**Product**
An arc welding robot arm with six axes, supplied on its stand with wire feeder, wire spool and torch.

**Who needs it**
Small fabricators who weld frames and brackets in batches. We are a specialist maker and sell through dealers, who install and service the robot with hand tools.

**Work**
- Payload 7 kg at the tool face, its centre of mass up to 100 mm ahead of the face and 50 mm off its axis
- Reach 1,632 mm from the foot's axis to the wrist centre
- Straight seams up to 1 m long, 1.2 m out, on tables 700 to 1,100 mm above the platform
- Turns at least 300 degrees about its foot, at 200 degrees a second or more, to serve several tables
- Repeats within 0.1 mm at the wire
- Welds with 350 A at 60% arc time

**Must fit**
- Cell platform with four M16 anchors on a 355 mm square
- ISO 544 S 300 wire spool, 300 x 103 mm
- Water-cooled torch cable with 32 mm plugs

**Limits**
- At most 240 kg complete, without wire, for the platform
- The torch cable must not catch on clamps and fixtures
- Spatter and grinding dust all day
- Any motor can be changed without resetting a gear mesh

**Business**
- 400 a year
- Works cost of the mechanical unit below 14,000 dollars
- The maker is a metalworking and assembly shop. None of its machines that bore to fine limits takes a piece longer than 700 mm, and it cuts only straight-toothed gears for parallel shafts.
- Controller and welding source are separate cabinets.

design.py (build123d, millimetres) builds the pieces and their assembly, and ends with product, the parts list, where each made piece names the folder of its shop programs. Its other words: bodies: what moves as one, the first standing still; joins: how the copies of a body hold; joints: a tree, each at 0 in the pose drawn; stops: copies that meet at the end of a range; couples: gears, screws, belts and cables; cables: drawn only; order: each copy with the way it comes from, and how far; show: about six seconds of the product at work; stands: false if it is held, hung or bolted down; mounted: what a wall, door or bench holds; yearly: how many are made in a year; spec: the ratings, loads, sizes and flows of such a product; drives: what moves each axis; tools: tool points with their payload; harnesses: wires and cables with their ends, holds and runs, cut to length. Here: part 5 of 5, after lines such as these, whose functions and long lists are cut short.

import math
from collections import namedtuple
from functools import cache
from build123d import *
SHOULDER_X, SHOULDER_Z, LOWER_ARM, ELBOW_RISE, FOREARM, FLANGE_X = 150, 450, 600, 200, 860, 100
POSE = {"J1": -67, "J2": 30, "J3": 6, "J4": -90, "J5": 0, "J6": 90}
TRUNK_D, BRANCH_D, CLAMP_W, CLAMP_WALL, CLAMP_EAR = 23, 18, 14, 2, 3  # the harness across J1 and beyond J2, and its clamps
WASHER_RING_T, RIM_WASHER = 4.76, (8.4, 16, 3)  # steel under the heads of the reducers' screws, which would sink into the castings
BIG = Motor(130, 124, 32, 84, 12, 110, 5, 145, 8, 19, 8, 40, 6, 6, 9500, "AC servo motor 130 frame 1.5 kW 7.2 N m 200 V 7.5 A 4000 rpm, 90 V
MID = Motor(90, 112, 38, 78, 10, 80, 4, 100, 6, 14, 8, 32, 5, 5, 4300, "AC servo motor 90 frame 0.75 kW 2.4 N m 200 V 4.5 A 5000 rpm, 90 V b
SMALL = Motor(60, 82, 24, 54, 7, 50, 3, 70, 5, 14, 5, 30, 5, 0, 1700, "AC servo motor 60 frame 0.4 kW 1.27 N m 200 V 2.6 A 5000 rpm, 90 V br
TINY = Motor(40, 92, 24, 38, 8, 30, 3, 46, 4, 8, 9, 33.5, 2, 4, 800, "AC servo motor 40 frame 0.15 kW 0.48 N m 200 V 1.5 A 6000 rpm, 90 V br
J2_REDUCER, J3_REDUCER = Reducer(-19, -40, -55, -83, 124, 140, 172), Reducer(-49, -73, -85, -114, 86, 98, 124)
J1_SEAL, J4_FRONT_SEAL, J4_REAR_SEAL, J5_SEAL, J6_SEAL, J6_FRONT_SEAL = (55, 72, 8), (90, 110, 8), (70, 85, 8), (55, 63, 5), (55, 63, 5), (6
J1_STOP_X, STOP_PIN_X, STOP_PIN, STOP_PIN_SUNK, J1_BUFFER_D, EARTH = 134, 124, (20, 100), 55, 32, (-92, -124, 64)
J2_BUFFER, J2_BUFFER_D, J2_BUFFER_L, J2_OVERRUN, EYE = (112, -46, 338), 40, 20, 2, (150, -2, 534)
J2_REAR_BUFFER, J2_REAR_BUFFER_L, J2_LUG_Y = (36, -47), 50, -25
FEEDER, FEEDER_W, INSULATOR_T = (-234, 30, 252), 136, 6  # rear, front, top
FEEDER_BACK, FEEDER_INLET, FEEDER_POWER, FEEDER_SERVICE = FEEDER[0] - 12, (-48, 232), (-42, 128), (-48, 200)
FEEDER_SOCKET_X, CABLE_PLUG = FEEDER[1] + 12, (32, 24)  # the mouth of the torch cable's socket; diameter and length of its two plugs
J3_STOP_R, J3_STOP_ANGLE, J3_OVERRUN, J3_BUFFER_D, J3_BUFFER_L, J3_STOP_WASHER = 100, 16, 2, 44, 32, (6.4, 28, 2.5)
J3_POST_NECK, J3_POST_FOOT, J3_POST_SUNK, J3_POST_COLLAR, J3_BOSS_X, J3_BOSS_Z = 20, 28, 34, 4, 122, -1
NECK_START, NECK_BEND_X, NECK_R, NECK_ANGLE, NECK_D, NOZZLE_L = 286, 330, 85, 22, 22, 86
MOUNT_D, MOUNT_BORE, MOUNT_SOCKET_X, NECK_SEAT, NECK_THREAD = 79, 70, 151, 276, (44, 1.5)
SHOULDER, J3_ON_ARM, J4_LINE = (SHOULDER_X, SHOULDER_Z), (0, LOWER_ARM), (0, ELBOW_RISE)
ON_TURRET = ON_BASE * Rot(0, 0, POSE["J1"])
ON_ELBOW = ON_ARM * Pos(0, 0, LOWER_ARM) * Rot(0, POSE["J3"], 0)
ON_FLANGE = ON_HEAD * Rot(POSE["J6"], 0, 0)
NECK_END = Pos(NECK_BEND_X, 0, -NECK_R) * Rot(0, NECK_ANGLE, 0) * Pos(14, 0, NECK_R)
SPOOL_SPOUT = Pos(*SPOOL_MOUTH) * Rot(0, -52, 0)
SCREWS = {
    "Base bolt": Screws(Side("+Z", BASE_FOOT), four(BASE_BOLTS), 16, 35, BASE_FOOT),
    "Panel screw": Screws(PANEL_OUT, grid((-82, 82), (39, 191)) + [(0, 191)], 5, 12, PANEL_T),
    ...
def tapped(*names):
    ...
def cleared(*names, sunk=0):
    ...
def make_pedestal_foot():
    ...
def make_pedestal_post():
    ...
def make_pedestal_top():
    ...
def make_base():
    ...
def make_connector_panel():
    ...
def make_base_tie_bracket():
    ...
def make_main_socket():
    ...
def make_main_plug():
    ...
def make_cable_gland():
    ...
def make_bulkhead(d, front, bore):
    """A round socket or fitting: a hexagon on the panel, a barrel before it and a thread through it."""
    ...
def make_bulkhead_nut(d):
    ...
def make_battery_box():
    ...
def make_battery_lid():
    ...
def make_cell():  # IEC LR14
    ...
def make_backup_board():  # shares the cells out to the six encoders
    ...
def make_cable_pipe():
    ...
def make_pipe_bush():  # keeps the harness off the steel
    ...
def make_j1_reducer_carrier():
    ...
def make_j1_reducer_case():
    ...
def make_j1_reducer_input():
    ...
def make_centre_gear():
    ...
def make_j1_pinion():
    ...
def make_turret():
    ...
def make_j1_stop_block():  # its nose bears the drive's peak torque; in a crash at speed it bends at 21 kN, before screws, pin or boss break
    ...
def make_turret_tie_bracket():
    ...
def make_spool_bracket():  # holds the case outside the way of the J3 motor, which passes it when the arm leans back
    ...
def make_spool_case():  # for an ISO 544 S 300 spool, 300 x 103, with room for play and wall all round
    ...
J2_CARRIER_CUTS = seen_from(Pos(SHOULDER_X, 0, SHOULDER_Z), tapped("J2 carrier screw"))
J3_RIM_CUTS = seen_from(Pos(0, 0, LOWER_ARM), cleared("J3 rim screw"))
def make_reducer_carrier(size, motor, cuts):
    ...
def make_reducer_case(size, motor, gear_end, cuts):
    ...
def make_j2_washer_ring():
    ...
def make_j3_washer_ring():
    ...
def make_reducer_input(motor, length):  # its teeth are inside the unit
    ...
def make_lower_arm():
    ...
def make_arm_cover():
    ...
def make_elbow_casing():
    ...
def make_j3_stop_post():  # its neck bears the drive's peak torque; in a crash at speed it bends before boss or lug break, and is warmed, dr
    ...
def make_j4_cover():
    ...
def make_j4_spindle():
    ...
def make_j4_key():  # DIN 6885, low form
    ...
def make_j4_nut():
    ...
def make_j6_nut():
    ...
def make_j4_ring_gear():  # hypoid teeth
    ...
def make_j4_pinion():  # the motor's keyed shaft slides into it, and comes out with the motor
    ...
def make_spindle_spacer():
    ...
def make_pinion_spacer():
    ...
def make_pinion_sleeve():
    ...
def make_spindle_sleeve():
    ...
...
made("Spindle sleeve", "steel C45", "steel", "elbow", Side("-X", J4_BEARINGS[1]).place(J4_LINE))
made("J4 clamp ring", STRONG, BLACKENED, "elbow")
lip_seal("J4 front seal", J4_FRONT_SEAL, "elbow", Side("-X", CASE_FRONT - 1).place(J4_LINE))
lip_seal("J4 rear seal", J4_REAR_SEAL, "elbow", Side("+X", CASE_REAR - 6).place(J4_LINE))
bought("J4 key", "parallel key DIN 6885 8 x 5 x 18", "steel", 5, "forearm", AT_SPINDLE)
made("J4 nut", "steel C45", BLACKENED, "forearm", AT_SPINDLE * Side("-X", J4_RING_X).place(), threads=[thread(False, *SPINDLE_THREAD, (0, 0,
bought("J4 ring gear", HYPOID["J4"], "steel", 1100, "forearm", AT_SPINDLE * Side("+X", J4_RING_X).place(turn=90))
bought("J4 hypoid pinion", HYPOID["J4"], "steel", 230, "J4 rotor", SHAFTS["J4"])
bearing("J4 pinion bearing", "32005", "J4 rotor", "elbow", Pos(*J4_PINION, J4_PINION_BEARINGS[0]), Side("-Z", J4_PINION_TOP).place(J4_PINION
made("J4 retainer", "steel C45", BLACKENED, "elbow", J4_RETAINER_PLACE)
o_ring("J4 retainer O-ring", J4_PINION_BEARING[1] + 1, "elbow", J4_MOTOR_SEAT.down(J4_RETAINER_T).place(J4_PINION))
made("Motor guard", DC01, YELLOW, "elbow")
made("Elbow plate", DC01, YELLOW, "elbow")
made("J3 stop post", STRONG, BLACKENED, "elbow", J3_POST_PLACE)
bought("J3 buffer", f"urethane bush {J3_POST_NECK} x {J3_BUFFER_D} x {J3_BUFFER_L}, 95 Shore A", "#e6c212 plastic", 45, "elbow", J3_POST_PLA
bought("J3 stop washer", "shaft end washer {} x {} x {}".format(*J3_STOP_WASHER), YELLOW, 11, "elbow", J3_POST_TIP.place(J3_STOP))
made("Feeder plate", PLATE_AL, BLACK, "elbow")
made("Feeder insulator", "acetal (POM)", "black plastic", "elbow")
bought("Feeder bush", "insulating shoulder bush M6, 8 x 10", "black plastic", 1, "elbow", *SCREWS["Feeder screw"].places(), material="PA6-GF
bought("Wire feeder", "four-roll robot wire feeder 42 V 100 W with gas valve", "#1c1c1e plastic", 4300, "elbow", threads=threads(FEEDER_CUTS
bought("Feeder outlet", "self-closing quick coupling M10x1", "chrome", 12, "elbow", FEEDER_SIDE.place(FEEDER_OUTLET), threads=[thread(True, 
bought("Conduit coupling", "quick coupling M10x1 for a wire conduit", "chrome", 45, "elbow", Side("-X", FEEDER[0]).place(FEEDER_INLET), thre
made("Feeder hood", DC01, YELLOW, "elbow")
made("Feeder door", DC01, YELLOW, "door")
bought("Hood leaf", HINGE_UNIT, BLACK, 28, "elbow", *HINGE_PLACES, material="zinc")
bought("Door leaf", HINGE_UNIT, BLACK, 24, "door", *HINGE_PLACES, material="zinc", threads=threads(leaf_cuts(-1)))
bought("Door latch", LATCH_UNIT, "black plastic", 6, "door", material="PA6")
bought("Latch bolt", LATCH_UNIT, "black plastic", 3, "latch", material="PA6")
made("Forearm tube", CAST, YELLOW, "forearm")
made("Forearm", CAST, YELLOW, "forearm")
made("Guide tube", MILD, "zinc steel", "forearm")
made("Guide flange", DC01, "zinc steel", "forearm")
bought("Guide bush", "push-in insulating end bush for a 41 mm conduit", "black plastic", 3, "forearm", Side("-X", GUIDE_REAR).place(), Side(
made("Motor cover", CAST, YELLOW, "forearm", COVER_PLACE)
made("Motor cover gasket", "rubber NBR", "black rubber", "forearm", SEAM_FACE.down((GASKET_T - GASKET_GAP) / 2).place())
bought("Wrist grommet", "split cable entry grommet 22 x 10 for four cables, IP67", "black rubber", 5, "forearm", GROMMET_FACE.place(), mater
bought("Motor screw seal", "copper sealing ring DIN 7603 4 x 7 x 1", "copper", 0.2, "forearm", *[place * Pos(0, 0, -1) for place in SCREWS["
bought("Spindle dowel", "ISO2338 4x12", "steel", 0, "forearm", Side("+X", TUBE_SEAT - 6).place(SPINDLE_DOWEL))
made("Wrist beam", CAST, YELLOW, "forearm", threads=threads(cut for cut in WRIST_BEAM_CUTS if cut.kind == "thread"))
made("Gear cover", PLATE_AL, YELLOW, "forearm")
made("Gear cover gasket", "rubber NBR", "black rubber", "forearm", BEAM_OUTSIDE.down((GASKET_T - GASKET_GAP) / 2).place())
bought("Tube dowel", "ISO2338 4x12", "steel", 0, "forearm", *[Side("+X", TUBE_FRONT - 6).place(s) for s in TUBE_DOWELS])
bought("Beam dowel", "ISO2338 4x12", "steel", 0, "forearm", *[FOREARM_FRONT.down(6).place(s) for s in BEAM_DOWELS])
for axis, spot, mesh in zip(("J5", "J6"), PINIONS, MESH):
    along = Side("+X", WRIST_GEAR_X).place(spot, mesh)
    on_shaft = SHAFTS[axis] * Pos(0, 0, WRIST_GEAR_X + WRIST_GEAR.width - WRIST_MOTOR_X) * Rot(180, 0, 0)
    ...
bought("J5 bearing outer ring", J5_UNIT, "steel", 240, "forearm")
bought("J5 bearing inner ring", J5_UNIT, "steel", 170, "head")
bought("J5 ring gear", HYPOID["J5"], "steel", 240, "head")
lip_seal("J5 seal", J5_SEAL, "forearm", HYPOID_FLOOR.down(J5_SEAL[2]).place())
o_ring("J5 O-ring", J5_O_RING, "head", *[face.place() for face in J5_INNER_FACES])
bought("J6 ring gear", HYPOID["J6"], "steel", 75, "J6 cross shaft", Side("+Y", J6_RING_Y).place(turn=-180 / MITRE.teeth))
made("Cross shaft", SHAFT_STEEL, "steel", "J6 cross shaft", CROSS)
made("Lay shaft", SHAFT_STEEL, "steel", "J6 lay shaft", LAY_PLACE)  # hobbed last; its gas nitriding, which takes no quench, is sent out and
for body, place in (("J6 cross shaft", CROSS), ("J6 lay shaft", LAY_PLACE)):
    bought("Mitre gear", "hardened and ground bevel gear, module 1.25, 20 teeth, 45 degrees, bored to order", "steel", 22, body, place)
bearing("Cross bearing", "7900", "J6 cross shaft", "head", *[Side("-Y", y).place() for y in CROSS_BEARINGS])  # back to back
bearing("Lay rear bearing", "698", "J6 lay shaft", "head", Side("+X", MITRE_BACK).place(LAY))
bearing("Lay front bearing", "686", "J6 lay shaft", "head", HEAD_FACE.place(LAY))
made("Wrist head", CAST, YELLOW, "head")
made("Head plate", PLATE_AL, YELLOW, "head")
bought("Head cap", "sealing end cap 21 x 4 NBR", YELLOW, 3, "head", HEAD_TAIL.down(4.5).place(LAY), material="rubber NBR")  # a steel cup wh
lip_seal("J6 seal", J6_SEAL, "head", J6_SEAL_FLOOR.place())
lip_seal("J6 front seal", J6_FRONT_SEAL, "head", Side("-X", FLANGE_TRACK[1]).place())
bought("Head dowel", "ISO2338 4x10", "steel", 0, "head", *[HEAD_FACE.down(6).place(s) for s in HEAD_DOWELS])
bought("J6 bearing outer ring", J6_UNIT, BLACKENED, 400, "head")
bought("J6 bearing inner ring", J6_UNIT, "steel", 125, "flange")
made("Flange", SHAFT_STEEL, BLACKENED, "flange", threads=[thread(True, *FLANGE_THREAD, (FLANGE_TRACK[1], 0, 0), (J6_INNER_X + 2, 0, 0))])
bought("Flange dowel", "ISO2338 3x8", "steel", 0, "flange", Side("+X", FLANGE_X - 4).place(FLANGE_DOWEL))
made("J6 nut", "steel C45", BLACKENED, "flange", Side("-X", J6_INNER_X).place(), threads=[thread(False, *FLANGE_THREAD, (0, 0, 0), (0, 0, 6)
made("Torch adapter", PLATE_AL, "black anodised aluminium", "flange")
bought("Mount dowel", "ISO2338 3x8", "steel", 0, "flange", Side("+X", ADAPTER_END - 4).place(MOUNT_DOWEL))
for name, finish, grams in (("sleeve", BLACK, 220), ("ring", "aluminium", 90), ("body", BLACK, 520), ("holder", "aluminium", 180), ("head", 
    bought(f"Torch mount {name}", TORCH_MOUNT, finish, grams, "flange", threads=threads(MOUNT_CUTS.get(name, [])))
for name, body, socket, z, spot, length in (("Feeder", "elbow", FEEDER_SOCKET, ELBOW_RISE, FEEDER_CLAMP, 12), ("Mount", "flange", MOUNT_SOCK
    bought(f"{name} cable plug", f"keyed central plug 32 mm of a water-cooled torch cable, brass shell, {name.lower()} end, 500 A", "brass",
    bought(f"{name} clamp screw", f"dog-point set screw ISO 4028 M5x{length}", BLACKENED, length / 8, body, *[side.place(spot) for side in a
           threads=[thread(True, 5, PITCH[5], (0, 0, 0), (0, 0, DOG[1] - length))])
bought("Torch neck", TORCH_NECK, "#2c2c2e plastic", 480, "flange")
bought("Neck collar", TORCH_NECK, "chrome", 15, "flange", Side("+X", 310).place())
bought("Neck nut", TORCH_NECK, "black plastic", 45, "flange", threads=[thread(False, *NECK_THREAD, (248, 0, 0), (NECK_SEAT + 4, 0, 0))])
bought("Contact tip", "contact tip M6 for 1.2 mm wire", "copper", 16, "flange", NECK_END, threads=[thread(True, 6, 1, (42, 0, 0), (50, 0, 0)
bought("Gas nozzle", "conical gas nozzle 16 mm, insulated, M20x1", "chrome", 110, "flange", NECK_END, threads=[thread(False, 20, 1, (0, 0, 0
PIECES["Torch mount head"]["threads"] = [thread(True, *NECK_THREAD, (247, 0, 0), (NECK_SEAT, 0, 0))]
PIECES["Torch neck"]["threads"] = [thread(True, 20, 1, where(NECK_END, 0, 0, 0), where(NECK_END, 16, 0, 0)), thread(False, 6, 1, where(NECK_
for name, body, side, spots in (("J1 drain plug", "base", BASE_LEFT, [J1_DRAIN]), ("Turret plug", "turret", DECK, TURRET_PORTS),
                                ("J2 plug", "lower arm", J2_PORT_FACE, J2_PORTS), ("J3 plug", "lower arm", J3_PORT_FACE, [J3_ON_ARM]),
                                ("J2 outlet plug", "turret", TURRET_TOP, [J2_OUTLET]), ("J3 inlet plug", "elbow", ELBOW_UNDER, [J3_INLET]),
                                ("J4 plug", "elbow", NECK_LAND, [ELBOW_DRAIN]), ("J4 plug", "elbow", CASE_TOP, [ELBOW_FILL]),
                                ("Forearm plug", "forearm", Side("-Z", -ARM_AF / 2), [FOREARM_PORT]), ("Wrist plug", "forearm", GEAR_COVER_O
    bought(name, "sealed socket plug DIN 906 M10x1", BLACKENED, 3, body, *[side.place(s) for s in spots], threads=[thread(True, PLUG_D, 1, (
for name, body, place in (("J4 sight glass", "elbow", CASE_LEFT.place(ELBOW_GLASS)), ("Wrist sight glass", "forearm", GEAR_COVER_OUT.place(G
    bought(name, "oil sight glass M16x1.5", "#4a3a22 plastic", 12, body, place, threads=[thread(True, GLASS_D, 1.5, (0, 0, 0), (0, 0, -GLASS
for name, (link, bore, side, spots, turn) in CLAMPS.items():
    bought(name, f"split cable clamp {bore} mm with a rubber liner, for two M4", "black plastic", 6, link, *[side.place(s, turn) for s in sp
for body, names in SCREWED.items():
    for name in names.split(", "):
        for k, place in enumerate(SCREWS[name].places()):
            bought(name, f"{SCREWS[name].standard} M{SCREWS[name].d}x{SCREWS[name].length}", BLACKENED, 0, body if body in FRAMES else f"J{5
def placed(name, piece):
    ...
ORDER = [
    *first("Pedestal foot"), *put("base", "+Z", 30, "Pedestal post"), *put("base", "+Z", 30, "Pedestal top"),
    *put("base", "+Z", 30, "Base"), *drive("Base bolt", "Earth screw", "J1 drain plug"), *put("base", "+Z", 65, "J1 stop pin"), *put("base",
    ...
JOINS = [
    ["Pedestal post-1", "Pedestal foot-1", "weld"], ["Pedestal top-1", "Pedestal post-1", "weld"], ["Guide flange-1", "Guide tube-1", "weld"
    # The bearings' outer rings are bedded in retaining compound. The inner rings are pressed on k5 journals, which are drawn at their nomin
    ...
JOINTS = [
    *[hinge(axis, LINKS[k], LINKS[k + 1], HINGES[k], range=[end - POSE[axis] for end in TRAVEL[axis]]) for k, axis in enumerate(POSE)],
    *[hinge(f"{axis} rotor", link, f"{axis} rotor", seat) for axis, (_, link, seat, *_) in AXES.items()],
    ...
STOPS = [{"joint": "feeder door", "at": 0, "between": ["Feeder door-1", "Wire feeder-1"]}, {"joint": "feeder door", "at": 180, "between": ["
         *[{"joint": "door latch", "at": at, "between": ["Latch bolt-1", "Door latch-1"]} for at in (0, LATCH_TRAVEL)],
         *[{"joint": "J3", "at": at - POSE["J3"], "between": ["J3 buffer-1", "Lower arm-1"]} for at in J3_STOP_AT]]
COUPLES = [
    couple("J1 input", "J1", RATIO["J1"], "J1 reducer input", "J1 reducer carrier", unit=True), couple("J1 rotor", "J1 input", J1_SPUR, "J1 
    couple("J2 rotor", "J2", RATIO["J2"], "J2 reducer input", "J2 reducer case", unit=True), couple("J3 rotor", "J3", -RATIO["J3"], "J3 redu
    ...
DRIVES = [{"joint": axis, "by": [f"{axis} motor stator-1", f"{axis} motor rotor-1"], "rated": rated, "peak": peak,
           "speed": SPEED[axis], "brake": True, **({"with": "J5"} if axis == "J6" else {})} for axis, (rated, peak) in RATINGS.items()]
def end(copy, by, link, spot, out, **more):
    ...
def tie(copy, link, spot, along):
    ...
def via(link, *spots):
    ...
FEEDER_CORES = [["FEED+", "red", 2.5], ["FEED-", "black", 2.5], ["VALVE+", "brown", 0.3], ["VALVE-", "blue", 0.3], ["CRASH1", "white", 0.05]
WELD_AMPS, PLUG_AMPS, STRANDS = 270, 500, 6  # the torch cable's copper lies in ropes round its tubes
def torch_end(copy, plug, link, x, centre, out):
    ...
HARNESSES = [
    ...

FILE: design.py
    {"name": "Welding lead", "ends": {"source": end(None, "open", "floor", (20, -340, 14), (-0.8, -0.3, 0.5)),
                                      "feeder": end("Wire feeder-1", "mould", "elbow", (FEEDER_BACK - 4, *FEEDER_POWER), (-1, -0.2, -1), pitch=4)},
     "holds": {"low": tie("Arm cover-1", "lower arm", (-4, -209.8, 205), (0, 0, 1)), "high": tie("Arm cover-1", "lower arm", (-4, -209.8, 525), (0, 0, 1))},
     "runs": [{"via": ["source", 1800, *via("floor", (-150, -400, 60), (-330, -320, 130), (-352, -240, 358), (-225, -260, 700), (-140, -270, 860), (-97, -260, 1005)), "low", 322, "high", 980,
                       *via("elbow", (-70, -195, -10), (-200, -110, -55), (-360, -45, -105), (-500, -5, -130), (-440, -10, -55), (-340, -45, 35)), "feeder"], "cover": "sleeve"}],
     "wires": [*[["WELD", f"source.{pin}", f"feeder.{pin}", "25 mm2 flex black", WELD_AMPS / 2] for pin in (1, 8)],
               *[[net, f"source.{k + 2}", f"feeder.{k + 2}", f"0.5 mm2 flex {colour}", amps] for k, (net, colour, amps) in enumerate(FEEDER_CORES)]],
     "cables": [{"kind": f"PU hose 10x6 black, {use}", "d": 10, "from": "source", "to": "feeder"} for use in ("water feed", "water return", "blow-out air")]},
    {"name": "Gas hose", "ends": {"bottle": end(None, "open", "floor", (800, 110, 5), (-0.3, -0.45, 0.85)),
                                  "feeder": end("Wire feeder-1", "lead", "elbow", (FEEDER_BACK - 4, *FEEDER_SERVICE), (-0.5, -0.2, -0.9))},
     "holds": {"low": tie("Arm cover-1", "lower arm", (15, -200.8, 241), (0, 0, 1)), "high": tie("Arm cover-1", "lower arm", (15, -200.8, 530), (0, 0, 1))},
     "runs": [["bottle", 1820, *via("floor", (520, -120, 420), (217, -260, 739), (13, -280, 880), (-75, -290, 1000)), "low", 291, "high", 1020,
               *via("elbow", (-60, -186, 10), (-195, -100, -30), (-360, -40, -80), (-490, -25, -110), (-440, -30, -40), (-330, -60, 75)), "feeder"]],
     "cables": [{"kind": "PU hose 8x6 blue", "d": 8, "from": "bottle", "to": "feeder"}]},
    {"name": "Gas link", "ends": {"valve": end("Wire feeder-1", "lead", "elbow", (-1, -FEEDER_W / 2, 132), (0, -1, 0)), "torch": end("Wire feeder-1", "lead", "elbow", (FEEDER[1], -42, 188), (1, 0, 0))},
     "runs": [["valve", 165, *via("elbow", (8, -98, 138), (35, -100, 152), (62, -72, 172)), "torch"]], "cables": [{"kind": "PU hose 8x6 blue", "d": 8, "from": "valve", "to": "torch"}]},
    {"name": "Air link", "ends": {name: end("Wire feeder-1", "lead", "elbow", (-2, -FEEDER_W / 2, z), (0, -1, 0)) for name, z in (("valve", 146), ("torch", 200))},
     "runs": [["valve", 105, *via("elbow", (-2, -102, 173)), "torch"]], "cables": [{"kind": "PU hose 6x4 black", "d": 6, "from": "valve", "to": "torch"}]},
    # A hollow-wrist cable, made to be twisted; the travel of J5 and J6 is what its maker allows for it. Each end is moulded into its plug.
    {"name": "Torch cable", "after": "@mount",
     "ends": {"feeder": torch_end("Wire feeder-1", "Feeder cable plug-1", "elbow", FEEDER_SOCKET_X, J4_LINE, 1),
              "mount": torch_end("Torch mount body-1", "Mount cable plug-1", "flange", MOUNT_SOCKET_X - CABLE_PLUG[1], (0, 0), -1)},
     "runs": [{"via": ["feeder", 949, *via("forearm", (-780, 0, 0), (-420, 0, 0), (-180, 24, 0)), "mount"], "cover": "sleeve"}],
     "wires": [*[["WELD", f"feeder.{k + 1}", f"mount.{k + 1}", "10 mm2 flex black", WELD_AMPS / STRANDS] for k in range(STRANDS)],
               *[[net, f"feeder.{STRANDS + k + 1}", f"mount.{STRANDS + k + 1}", f"AWG24 flex {colour}", amps] for k, (net, colour, amps) in enumerate(FEEDER_CORES[4:])]],
     "cables": [{"kind": f"{use} hose 8x5 black", "d": 8, "from": "feeder", "to": "mount"} for use in ("wire liner", "gas", "water feed", "water return", "blow-out air")]},
]
GUARD_COIL, GUARD_TURNS, GUARD_BEND, GUARD_WIRE, CONDUIT_D = 440, 26, 600, 4, 13  # the spring that keeps the conduit from kinking at the spool


def along_guard(share):
    return ON_TURRET * SPOOL_SPOUT * Rot(0, 0, -15) * Pos(GUARD_BEND, 0, 0) * Rot(0, math.degrees(share * GUARD_COIL / GUARD_BEND), 0) * Pos(-GUARD_BEND, 0, 0)


def passing(place, *direction):
    return ["turret", where(place, 0, 0, 0), way(place, *direction)]


# The welding wire runs from the spool to the feeder in a Bowden conduit. It arches freely; its middle point goes with the turret
CONDUIT = [
    {"d": CONDUIT_D, "finish": "black plastic", "through": [*[passing(along_guard(k / 4), 0, 0, 1) for k in range(5)], passing(ON_TURRET * Pos(-670, 118, 960), 0.6, -0.13, 0.79),
                                                            ["elbow", where(ON_ELBOW, FEEDER[0] - 22, *FEEDER_INLET), way(ON_ELBOW, 1, 0.1, 0.4)]]},
    {"d": GUARD_WIRE, "finish": BLACKENED, "through": [passing(along_guard(k / 4 / GUARD_TURNS) * Rot(0, 0, 90 * k) * Pos((CONDUIT_D + GUARD_WIRE) / 2, 0, 0),
                                                               0, math.pi * (CONDUIT_D + GUARD_WIRE), GUARD_COIL / GUARD_TURNS) for k in range(4 * GUARD_TURNS + 1)]},
]


def go(seconds, *angles, **more):
    return {"move": dict(zip(POSE, angles)), "seconds": seconds, **more}


SEAM_POSES = [(51, -16, 22, 103, 28, -117), (67, -20, 26, 90, 26, -90), (83, -16, 22, 77, 28, -63), (97, -6, 9, 70, 33, -44)]
SHOW = [go(1.2, 35, -14, 10, 108, 40, -134), go(0.4, 37, -6, 9, 110, 33, -136), *[go(0.7, *pose, steady=True) for pose in SEAM_POSES], go(0.4, 99, -14, 10, 72, 40, -46),
        go(1.2, 60, -42, 5, 20, -35, 140), go(1.2, 0, 0, 0, 0, 0, 0)]


if __name__ == "__main__":
    assembly = Compound(children=[
        *placed("J1 motor stator", make_stator(BIG)),  # J1 motor stator
        *placed("J1 motor rotor", make_rotor(BIG)),  # J1 motor rotor
        *placed("J1 motor brake", make_brake(BIG)),  # J1 motor brake
        *placed("J1 motor encoder", make_encoder(BIG)),  # J1 motor encoder
        *placed("J1 motor O-ring", make_o_ring(113)),  # J1 motor O-ring
        *placed("J1 power plug", make_angle_plug(*POWER_PLUG)),  # J1 power plug
        *placed("J1 encoder plug", make_angle_plug(*SMALL_PLUG)),  # J1 encoder plug
        *placed("J2 motor stator", make_stator(BIG)),  # J2 motor stator
        *placed("J2 motor rotor", make_rotor(BIG)),  # J2 motor rotor
        *placed("J2 motor brake", make_brake(BIG)),  # J2 motor brake
        *placed("J2 motor encoder", make_encoder(BIG)),  # J2 motor encoder
        *placed("J2 motor O-ring", make_o_ring(113)),  # J2 motor O-ring
        *placed("J2 power plug", make_angle_plug(*POWER_PLUG)),  # J2 power plug
        *placed("J2 encoder plug", make_angle_plug(*SMALL_PLUG)),  # J2 encoder plug
        *placed("J3 motor stator", make_stator(MID)),  # J3 motor stator
        *placed("J3 motor rotor", make_rotor(MID)),  # J3 motor rotor
        *placed("J3 motor brake", make_brake(MID)),  # J3 motor brake
        *placed("J3 motor encoder", make_encoder(MID)),  # J3 motor encoder
        *placed("J3 motor O-ring", make_o_ring(83)),  # J3 motor O-ring
        *placed("J3 power plug", make_angle_plug(*SMALL_PLUG)),  # J3 power plug
        *placed("J3 encoder plug", make_angle_plug(*SMALL_PLUG)),  # J3 encoder plug
        *placed("J4 motor stator", make_stator(SMALL)),  # J4 motor stator
        *placed("J4 motor rotor", make_rotor(SMALL)),  # J4 motor rotor
        *placed("J4 motor brake", make_brake(SMALL)),  # J4 motor brake
        *placed("J4 motor encoder", make_encoder(SMALL)),  # J4 motor encoder
        *placed("J4 motor O-ring", make_o_ring(53)),  # J4 motor O-ring
        *placed("J4 power plug", make_angle_plug(*SMALL_PLUG)),  # J4 power plug
        *placed("J4 encoder plug", make_angle_plug(*SMALL_PLUG)),  # J4 encoder plug
        *placed("J5 motor stator", make_stator(TINY)),  # J5 motor stator
        *placed("J5 motor rotor", make_rotor(TINY)),  # J5 motor rotor
        *placed("J5 motor brake", make_brake(TINY)),  # J5 motor brake
        *placed("J5 motor encoder", make_encoder(TINY)),  # J5 motor encoder
        *placed("J5 motor O-ring", make_o_ring(33)),  # J5 motor O-ring
        *placed("J6 motor stator", make_stator(TINY)),  # J6 motor stator
        *placed("J6 motor rotor", make_rotor(TINY)),  # J6 motor rotor
        *placed("J6 motor brake", make_brake(TINY)),  # J6 motor brake
        *placed("J6 motor encoder", make_encoder(TINY)),  # J6 motor encoder
        *placed("J6 motor O-ring", make_o_ring(33)),  # J6 motor O-ring
        *placed("Pedestal foot", make_pedestal_foot()),  # Pedestal foot
        *placed("Pedestal post", make_pedestal_post()),  # Pedestal post
        *placed("Pedestal top", make_pedestal_top()),  # Pedestal top
        *placed("Base", make_base()),  # Base
        *placed("Connector panel", make_connector_panel()),  # Connector panel
        *placed("Base tie bracket", make_base_tie_bracket()),  # Base tie bracket
        *placed("Main socket", make_main_socket()),  # Main socket
        *placed("Main plug", make_main_plug()),  # Main plug
        *placed("Main plug gland", make_cable_gland()),  # Main plug gland
        *placed("Signal socket", make_bulkhead(16, 16, 11)),  # Signal socket
        *placed("Signal socket nut", make_bulkhead_nut(16)),  # Signal socket nut
        *placed("User socket", make_bulkhead(25, 20, 21)),  # User socket
        *placed("User socket nut", make_bulkhead_nut(25)),  # User socket nut
        *placed("Air fitting", make_bulkhead(14, 16, 8)),  # Air fitting
        *placed("Air fitting nut", make_bulkhead_nut(14)),  # Air fitting nut
        *placed("Battery box", make_battery_box()),  # Battery box
        *placed("Battery lid", make_battery_lid()),  # Battery lid
        *placed("Cell", make_cell()),  # Cell
        *placed("Backup board", make_backup_board()),  # Backup board
        *placed("J1 stop pin", make_pin(*STOP_PIN)),  # J1 stop pin
        *placed("J1 buffer", make_ring(STOP_PIN[0] + 0.05, J1_BUFFER_D, STOP_PIN[1] - STOP_PIN_SUNK, 1)),  # J1 buffer
        *placed("Cable pipe", make_cable_pipe()),  # Cable pipe
        *placed("Pipe bush", make_pipe_bush()),  # Pipe bush
        *placed("Pipe O-ring", make_o_ring(51)),  # Pipe O-ring
        *placed("J1 reducer carrier", make_j1_reducer_carrier()),  # J1 reducer carrier
        *placed("J1 reducer case", make_j1_reducer_case()),  # J1 reducer case
        *placed("J1 reducer input", make_j1_reducer_input()),  # J1 reducer input
        *placed("J1 carrier O-ring", make_o_ring(135)),  # J1 carrier O-ring
        *placed("J1 case O-ring", make_o_ring(173)),  # J1 case O-ring
        *placed("Centre gear", make_centre_gear()),  # Centre gear
        *placed("Centre bearing inner ring", make_inner_ring("6813")),  # Centre bearing inner ring
        *placed("Centre bearing outer ring", make_outer_ring("6813")),  # Centre bearing outer ring
        *placed("J1 seal", make_lip_seal(*J1_SEAL)),  # J1 seal
        *placed("J1 pinion", make_j1_pinion()),  # J1 pinion
        *placed("J1 pinion washer", make_ring(6.4, 24, 2.5)),  # J1 pinion washer
        *placed("Turret", make_turret()),  # Turret
        *placed("J1 rim washer", make_ring(*RIM_WASHER, 0.1)),  # J1 rim washer
        *placed("J2 washer ring", make_j2_washer_ring()),  # J2 washer ring
        *placed("J1 stop block", make_j1_stop_block()),  # J1 stop block
        *placed("Turret tie bracket", make_turret_tie_bracket()),  # Turret tie bracket
        *placed("Spool bracket", make_spool_bracket()),  # Spool bracket
        *placed("Spool case", make_spool_case()),  # Spool case
        *placed("Lifting eye", make_lifting_eye()),  # Lifting eye
        *placed("J2 buffer", make_buffer(J2_BUFFER_D, J2_BUFFER_L)),  # J2 buffer
        *placed("J2 rear buffer", make_buffer(J2_BUFFER_D, J2_REAR_BUFFER_L)),  # J2 rear buffer
        *placed("J2 reducer carrier", make_reducer_carrier(J2_REDUCER, BIG, J2_CARRIER_CUTS)),  # J2 reducer carrier
        *placed("J2 reducer case", make_reducer_case(J2_REDUCER, BIG, SCREWS["J2 input screw"].side.at, cleared("J2 rim screw"))),  # J2 reducer case
        *placed("J2 reducer input", make_reducer_input(BIG, BIG.reach + SCREWS["J2 input screw"].grip)),  # J2 reducer input
        *placed("J2 carrier O-ring", make_o_ring(112)),  # J2 carrier O-ring
        *placed("J2 case O-ring", make_o_ring(142)),  # J2 case O-ring
        *placed("J3 reducer carrier", make_reducer_carrier(J3_REDUCER, MID, tapped("J3 carrier screw"))),  # J3 reducer carrier
        *placed("J3 reducer case", make_reducer_case(J3_REDUCER, MID, SCREWS["J3 input screw"].side.at, J3_RIM_CUTS)),  # J3 reducer case
        *placed("J3 reducer input", make_reducer_input(MID, MID.reach + SCREWS["J3 input screw"].grip)),  # J3 reducer input
        *placed("J3 carrier O-ring", make_o_ring(74)),  # J3 carrier O-ring
        *placed("J3 case O-ring", make_o_ring(100)),  # J3 case O-ring
        *placed("Lower arm", make_lower_arm()),  # Lower arm
        *placed("Arm cover", make_arm_cover()),  # Arm cover
        *placed("Elbow casing", make_elbow_casing()),  # Elbow casing
        *placed("J3 washer ring", make_j3_washer_ring()),  # J3 washer ring
        *placed("J4 cover", make_j4_cover()),  # J4 cover
        *placed("J4 cover O-ring", make_o_ring(143)),  # J4 cover O-ring
        *placed("J4 spindle", make_j4_spindle()),  # J4 spindle
        *placed("J4 bearing inner ring", make_inner_ring("71815")),  # J4 bearing inner ring
        *placed("J4 bearing outer ring", make_outer_ring("71815")),  # J4 bearing outer ring
        *placed("Spindle spacer", make_spindle_spacer()),  # Spindle spacer
        *placed("Spindle sleeve", make_spindle_sleeve()),  # Spindle sleeve
        *placed("J4 clamp ring", make_j4_clamp_ring()),  # J4 clamp ring
        *placed("J4 front seal", make_lip_seal(*J4_FRONT_SEAL)),  # J4 front seal
        *placed("J4 rear seal", make_lip_seal(*J4_REAR_SEAL)),  # J4 rear seal
        *placed("J4 key", make_j4_key()),  # J4 key
        *placed("J4 nut", make_j4_nut()),  # J4 nut
        *placed("J4 ring gear", make_j4_ring_gear()),  # J4 ring gear
        *placed("J4 hypoid pinion", make_j4_pinion()),  # J4 hypoid pinion
        *placed("J4 pinion bearing inner ring", make_inner_ring("32005")),  # J4 pinion bearing inner ring
        *placed("J4 pinion bearing outer ring", make_outer_ring("32005")),  # J4 pinion bearing outer ring
        *placed("J4 retainer", make_j4_retainer()),  # J4 retainer
        *placed("J4 retainer O-ring", make_o_ring(48)),  # J4 retainer O-ring
        *placed("Motor guard", make_motor_guard()),  # Motor guard
        *placed("Elbow plate", make_elbow_plate()),  # Elbow plate
        *placed("J3 stop post", make_j3_stop_post()),  # J3 stop post
        *placed("J3 buffer", make_ring(J3_POST_NECK + 0.05, J3_BUFFER_D, J3_BUFFER_L, 1.2)),  # J3 buffer
        *placed("J3 stop washer", make_ring(*J3_STOP_WASHER)),  # J3 stop washer
        *placed("Feeder plate", make_feeder_plate()),  # Feeder plate
        *placed("Feeder insulator", make_feeder_insulator()),  # Feeder insulator
        *placed("Feeder bush", make_feeder_bush()),  # Feeder bush
        *placed("Wire feeder", make_wire_feeder()),  # Wire feeder
        *placed("Feeder hood", make_feeder_hood()),  # Feeder hood
        *placed("Feeder outlet", make_feeder_outlet()),  # Feeder outlet
        *placed("Conduit coupling", make_conduit_coupling()),  # Conduit coupling
        *placed("Feeder door", make_feeder_door()),  # Feeder door
        *placed("Hood leaf", make_hinge_leaf(1)),  # Hood leaf
        *placed("Door leaf", make_hinge_leaf(-1)),  # Door leaf
        *placed("Door latch", make_door_latch()),  # Door latch
        *placed("Latch bolt", make_latch_bolt()),  # Latch bolt
        *placed("Forearm tube", make_forearm_tube()),  # Forearm tube
        *placed("Forearm", make_forearm()),  # Forearm
        *placed("Guide tube", make_guide_tube()),  # Guide tube
        *placed("Guide flange", make_guide_flange()),  # Guide flange
        *placed("Guide bush", make_guide_bush()),  # Guide bush
        *placed("Motor cover", make_motor_cover()),  # Motor cover
        *placed("Motor cover gasket", make_motor_cover_gasket()),  # Motor cover gasket
        *placed("Wrist grommet", make_grommet()),  # Wrist grommet
        *placed("Motor screw seal", make_ring(4.1, 7, 1, 0.1)),  # Motor screw seal
        *placed("Spindle dowel", make_pin(4, 12)),  # Spindle dowel
        *placed("Wrist beam", make_wrist_beam()),  # Wrist beam
        *placed("Gear cover", make_gear_cover()),  # Gear cover
        *placed("Gear cover gasket", make_gear_cover_gasket()),  # Gear cover gasket
        *placed("Tube dowel", make_pin(4, 12)),  # Tube dowel
        *placed("Beam dowel", make_pin(4, 12)),  # Beam dowel
        *placed("J5 hypoid pinion", make_wrist_pinion(14, -33, -19)),  # J5 hypoid pinion
        *placed("Pinion sleeve", make_pinion_sleeve()),  # Pinion sleeve
        *placed("Pinion retainer", make_pinion_retainer()),  # Pinion retainer
        *placed("J5 pinion bearing inner ring", make_inner_ring("7200B")),  # J5 pinion bearing inner ring
        *placed("J5 pinion bearing outer ring", make_outer_ring("7200B")),  # J5 pinion bearing outer ring
        *placed("Pinion spacer", make_pinion_spacer()),  # Pinion spacer
        *placed("Wrist gear", make_wrist_gear()),  # Wrist gear
        *placed("Wrist gear washer", make_ring(4.3, 12, 1.5)),  # Wrist gear washer
        *placed("J6 hypoid pinion", make_wrist_pinion(9.8, -19, -7)),  # J6 hypoid pinion
        *placed("J6 pinion bearing inner ring", make_inner_ring("7200B")),  # J6 pinion bearing inner ring
        *placed("J6 pinion bearing outer ring", make_outer_ring("7200B")),  # J6 pinion bearing outer ring
        *placed("J5 bearing outer ring", make_j5_bearing_outer()),  # J5 bearing outer ring
        *placed("J5 bearing inner ring", make_j5_bearing_inner()),  # J5 bearing inner ring
        *placed("J5 ring gear", make_j5_ring_gear()),  # J5 ring gear
        *placed("J5 seal", make_lip_seal(*J5_SEAL)),  # J5 seal
        *placed("J5 O-ring", make_o_ring(J5_O_RING)),  # J5 O-ring
        *placed("J6 ring gear", make_j6_ring_gear()),  # J6 ring gear
        *placed("Cross shaft", make_cross_shaft()),  # Cross shaft
        *placed("Lay shaft", make_lay_shaft()),  # Lay shaft
        *placed("Mitre gear", make_mitre_gear()),  # Mitre gear
        *placed("Cross bearing inner ring", make_inner_ring("7900")),  # Cross bearing inner ring
        *placed("Cross bearing outer ring", make_outer_ring("7900")),  # Cross bearing outer ring
        *placed("Lay rear bearing inner ring", make_inner_ring("698")),  # Lay rear bearing inner ring
        *placed("Lay rear bearing outer ring", make_outer_ring("698")),  # Lay rear bearing outer ring
        *placed("Lay front bearing inner ring", make_inner_ring("686")),  # Lay front bearing inner ring
        *placed("Lay front bearing outer ring", make_outer_ring("686")),  # Lay front bearing outer ring
        *placed("Wrist head", make_wrist_head()),  # Wrist head
        *placed("Head plate", make_head_plate()),  # Head plate
        *placed("Head cap", make_pin(21.25, 4)),  # Head cap
        *placed("J6 seal", make_lip_seal(*J6_SEAL)),  # J6 seal
        *placed("J6 front seal", make_lip_seal(*J6_FRONT_SEAL)),  # J6 front seal
        *placed("Head dowel", make_pin(4, 10)),  # Head dowel
        *placed("J6 bearing outer ring", make_j6_bearing_outer()),  # J6 bearing outer ring
        *placed("J6 bearing inner ring", make_j6_bearing_inner()),  # J6 bearing inner ring
        *placed("Flange", make_flange()),  # Flange
        *placed("Flange dowel", make_pin(3, 8)),  # Flange dowel
        *placed("J6 nut", make_j6_nut()),  # J6 nut
        *placed("Torch adapter", make_torch_adapter()),  # Torch adapter
        *placed("Mount dowel", make_pin(3, 8)),  # Mount dowel
        *placed("Torch mount sleeve", make_mount_part("sleeve")),  # Torch mount sleeve
        *placed("Torch mount ring", make_mount_part("ring")),  # Torch mount ring
        *placed("Torch mount body", make_mount_part("body")),  # Torch mount body
        *placed("Torch mount holder", make_mount_part("holder")),  # Torch mount holder
        *placed("Torch mount head", make_mount_part("head")),  # Torch mount head
        *placed("Feeder cable plug", make_cable_plug(FEEDER_CLAMP[0] - FEEDER_SOCKET_X + CABLE_PLUG[1])),  # Feeder cable plug
        *placed("Mount cable plug", make_cable_plug(MOUNT_SOCKET_X - MOUNT_CLAMP[0])),  # Mount cable plug
        *placed("Feeder clamp screw", make_set_screw(12)),  # Feeder clamp screw
        *placed("Mount clamp screw", make_set_screw(25)),  # Mount clamp screw
        *placed("Neck nut", make_neck_nut()),  # Neck nut
        *placed("Torch neck", make_torch_neck()),  # Torch neck
        *placed("Neck collar", make_ring(26, 30, 13)),  # Neck collar
        *placed("Contact tip", make_contact_tip()),  # Contact tip
        *placed("Gas nozzle", make_gas_nozzle()),  # Gas nozzle
        *placed("Turret plug", make_oil_plug()),  # Turret plug
        *placed("J2 plug", make_oil_plug()),  # J2 plug
        *placed("J3 plug", make_oil_plug()),  # J3 plug
        *placed("J2 outlet plug", make_oil_plug()),  # J2 outlet plug
        *placed("J3 inlet plug", make_oil_plug()),  # J3 inlet plug
        *placed("J4 plug", make_oil_plug()),  # J4 plug
        *placed("Forearm plug", make_oil_plug()),  # Forearm plug
        *placed("Wrist plug", make_oil_plug()),  # Wrist plug
        *placed("Head plug", make_oil_plug()),  # Head plug
        *placed("J1 drain plug", make_oil_plug()),  # J1 drain plug
        *placed("J4 sight glass", make_sight_glass()),  # J4 sight glass
        *placed("Wrist sight glass", make_sight_glass()),  # Wrist sight glass
        *placed("Base clamp", make_cable_clamp(TRUNK_D)),  # Base clamp
        *placed("Turret clamp", make_cable_clamp(TRUNK_D)),  # Turret clamp
        *placed("Arm clamp", make_cable_clamp(BRANCH_D)),  # Arm clamp
        *placed("Elbow clamp", make_cable_clamp(BRANCH_D)),  # Elbow clamp
        *placed("Base bolt", screw_of("Base bolt")),  # Base bolt
        *placed("Panel screw", screw_of("Panel screw")),  # Panel screw
        *placed("Socket screw", screw_of("Socket screw")),  # Socket screw
        *placed("Battery box screw", screw_of("Battery box screw")),  # Battery box screw
        *placed("Battery lid screw", screw_of("Battery lid screw")),  # Battery lid screw
        *placed("Board screw", screw_of("Board screw")),  # Board screw
        *placed("Base tie screw", screw_of("Base tie screw")),  # Base tie screw
        *placed("Earth screw", screw_of("Earth screw")),  # Earth screw
        *placed("J1 carrier screw", screw_of("J1 carrier screw")),  # J1 carrier screw
        *placed("J1 rim screw", screw_of("J1 rim screw")),  # J1 rim screw
        *placed("J1 motor screw", screw_of("J1 motor screw")),  # J1 motor screw
        *placed("J1 stop screw", screw_of("J1 stop screw")),  # J1 stop screw
        *placed("Turret tie screw", screw_of("Turret tie screw")),  # Turret tie screw
        *placed("Spool bracket screw", screw_of("Spool bracket screw")),  # Spool bracket screw
        *placed("Spool case screw", screw_of("Spool case screw")),  # Spool case screw
        *placed("J2 carrier screw", screw_of("J2 carrier screw")),  # J2 carrier screw
        *placed("J2 motor screw", screw_of("J2 motor screw")),  # J2 motor screw
        *placed("J2 rim screw", screw_of("J2 rim screw")),  # J2 rim screw
        *placed("Arm cover screw", screw_of("Arm cover screw")),  # Arm cover screw
        *placed("J3 rim screw", screw_of("J3 rim screw")),  # J3 rim screw
        *placed("J3 carrier screw", screw_of("J3 carrier screw")),  # J3 carrier screw
        *placed("J3 motor screw", screw_of("J3 motor screw")),  # J3 motor screw
        *placed("J3 stop screw", screw_of("J3 stop screw")),  # J3 stop screw
        *placed("J4 motor screw", screw_of("J4 motor screw")),  # J4 motor screw
        *placed("J4 retainer screw", screw_of("J4 retainer screw")),  # J4 retainer screw
        *placed("J4 bearing screw", screw_of("J4 bearing screw")),  # J4 bearing screw
        *placed("Base clamp screw", screw_of("Base clamp screw")),  # Base clamp screw
        *placed("Turret clamp screw", screw_of("Turret clamp screw")),  # Turret clamp screw
        *placed("Arm clamp screw", screw_of("Arm clamp screw")),  # Arm clamp screw
        *placed("Elbow clamp screw", screw_of("Elbow clamp screw")),  # Elbow clamp screw
        *placed("J4 cover screw", screw_of("J4 cover screw")),  # J4 cover screw
        *placed("Guard screw", screw_of("Guard screw")),  # Guard screw
        *placed("Elbow plate screw", screw_of("Elbow plate screw")),  # Elbow plate screw
        *placed("Feeder plate screw", screw_of("Feeder plate screw")),  # Feeder plate screw
        *placed("Feeder screw", screw_of("Feeder screw")),  # Feeder screw
        *placed("Hood screw", screw_of("Hood screw")),  # Hood screw
        *placed("Tube screw", screw_of("Tube screw")),  # Tube screw
        *placed("Forearm screw", screw_of("Forearm screw")),  # Forearm screw
        *placed("Guide screw", screw_of("Guide screw")),  # Guide screw
        *placed("Motor cover screw", screw_of("Motor cover screw")),  # Motor cover screw

        *placed("Wrist motor screw", screw_of("Wrist motor screw")),  # Wrist motor screw
        *placed("Beam outer screw", screw_of("Beam outer screw")),  # Beam outer screw
        *placed("Hinge screw", screw_of("Hinge screw")),  # Hinge screw
        *placed("Door screw", screw_of("Door screw")),  # Door screw
        *placed("Mount screw", screw_of("Mount screw")),  # Mount screw
        *placed("Beam screw", screw_of("Beam screw")),  # Beam screw
        *placed("J5 bearing screw", screw_of("J5 bearing screw")),  # J5 bearing screw
        *placed("Gear cover screw", screw_of("Gear cover screw")),  # Gear cover screw
        *placed("Head screw", screw_of("Head screw")),  # Head screw
        *placed("Head plate screw", screw_of("Head plate screw")),  # Head plate screw
        *placed("J6 bearing screw", screw_of("J6 bearing screw")),  # J6 bearing screw
        *placed("Adapter screw", screw_of("Adapter screw")),  # Adapter screw
        *placed("Centre gear screw", screw_of("Centre gear screw")),  # Centre gear screw
        *placed("J1 pinion screw", screw_of("J1 pinion screw")),  # J1 pinion screw
        *placed("J2 input screw", screw_of("J2 input screw")),  # J2 input screw
        *placed("J3 input screw", screw_of("J3 input screw")),  # J3 input screw
        *placed("Lay mitre screw", screw_of("Lay mitre screw")),  # Lay mitre screw
        *placed("Cross mitre screw", screw_of("Cross mitre screw")),  # Cross mitre screw
        *placed("J6 ring screw", screw_of("J6 ring screw")),  # J6 ring screw
        *placed("Motor gear screw", screw_of("Motor gear screw")),  # Motor gear screw
        *placed("Pinion gear screw", screw_of("Pinion gear screw")),  # Pinion gear screw
    ])

product = {
    "name": "Arc welding robot, six axes, 7 kg, 1632 mm reach",
    "yearly": 400,
    "pieces": PIECES, "bodies": BODIES, "joins": JOINS, "joints": JOINTS, "stops": STOPS, "couples": COUPLES, "drives": DRIVES,
    "tools": [{"on": "Flange-1", "at": where(ON_FLANGE, FLANGE_X, 0, 0), "payload_kg": 7}],
    "harnesses": HARNESSES, "cables": CONDUIT, "order": ORDER, "show": SHOW,
    "stands": False, "mounted": ["Pedestal foot-1"],  # on four M16 anchors of the cell's platform
    "spec": {"grams": 207000, "flows": [{"of": "shielding gas", "bar": 0.1, "in": where(ON_FLANGE, 135, 0, 0), "out": where(ON_FLANGE * NECK_END, NOZZLE_L - 3, 5.5, 0), "bore": 2}]},
}
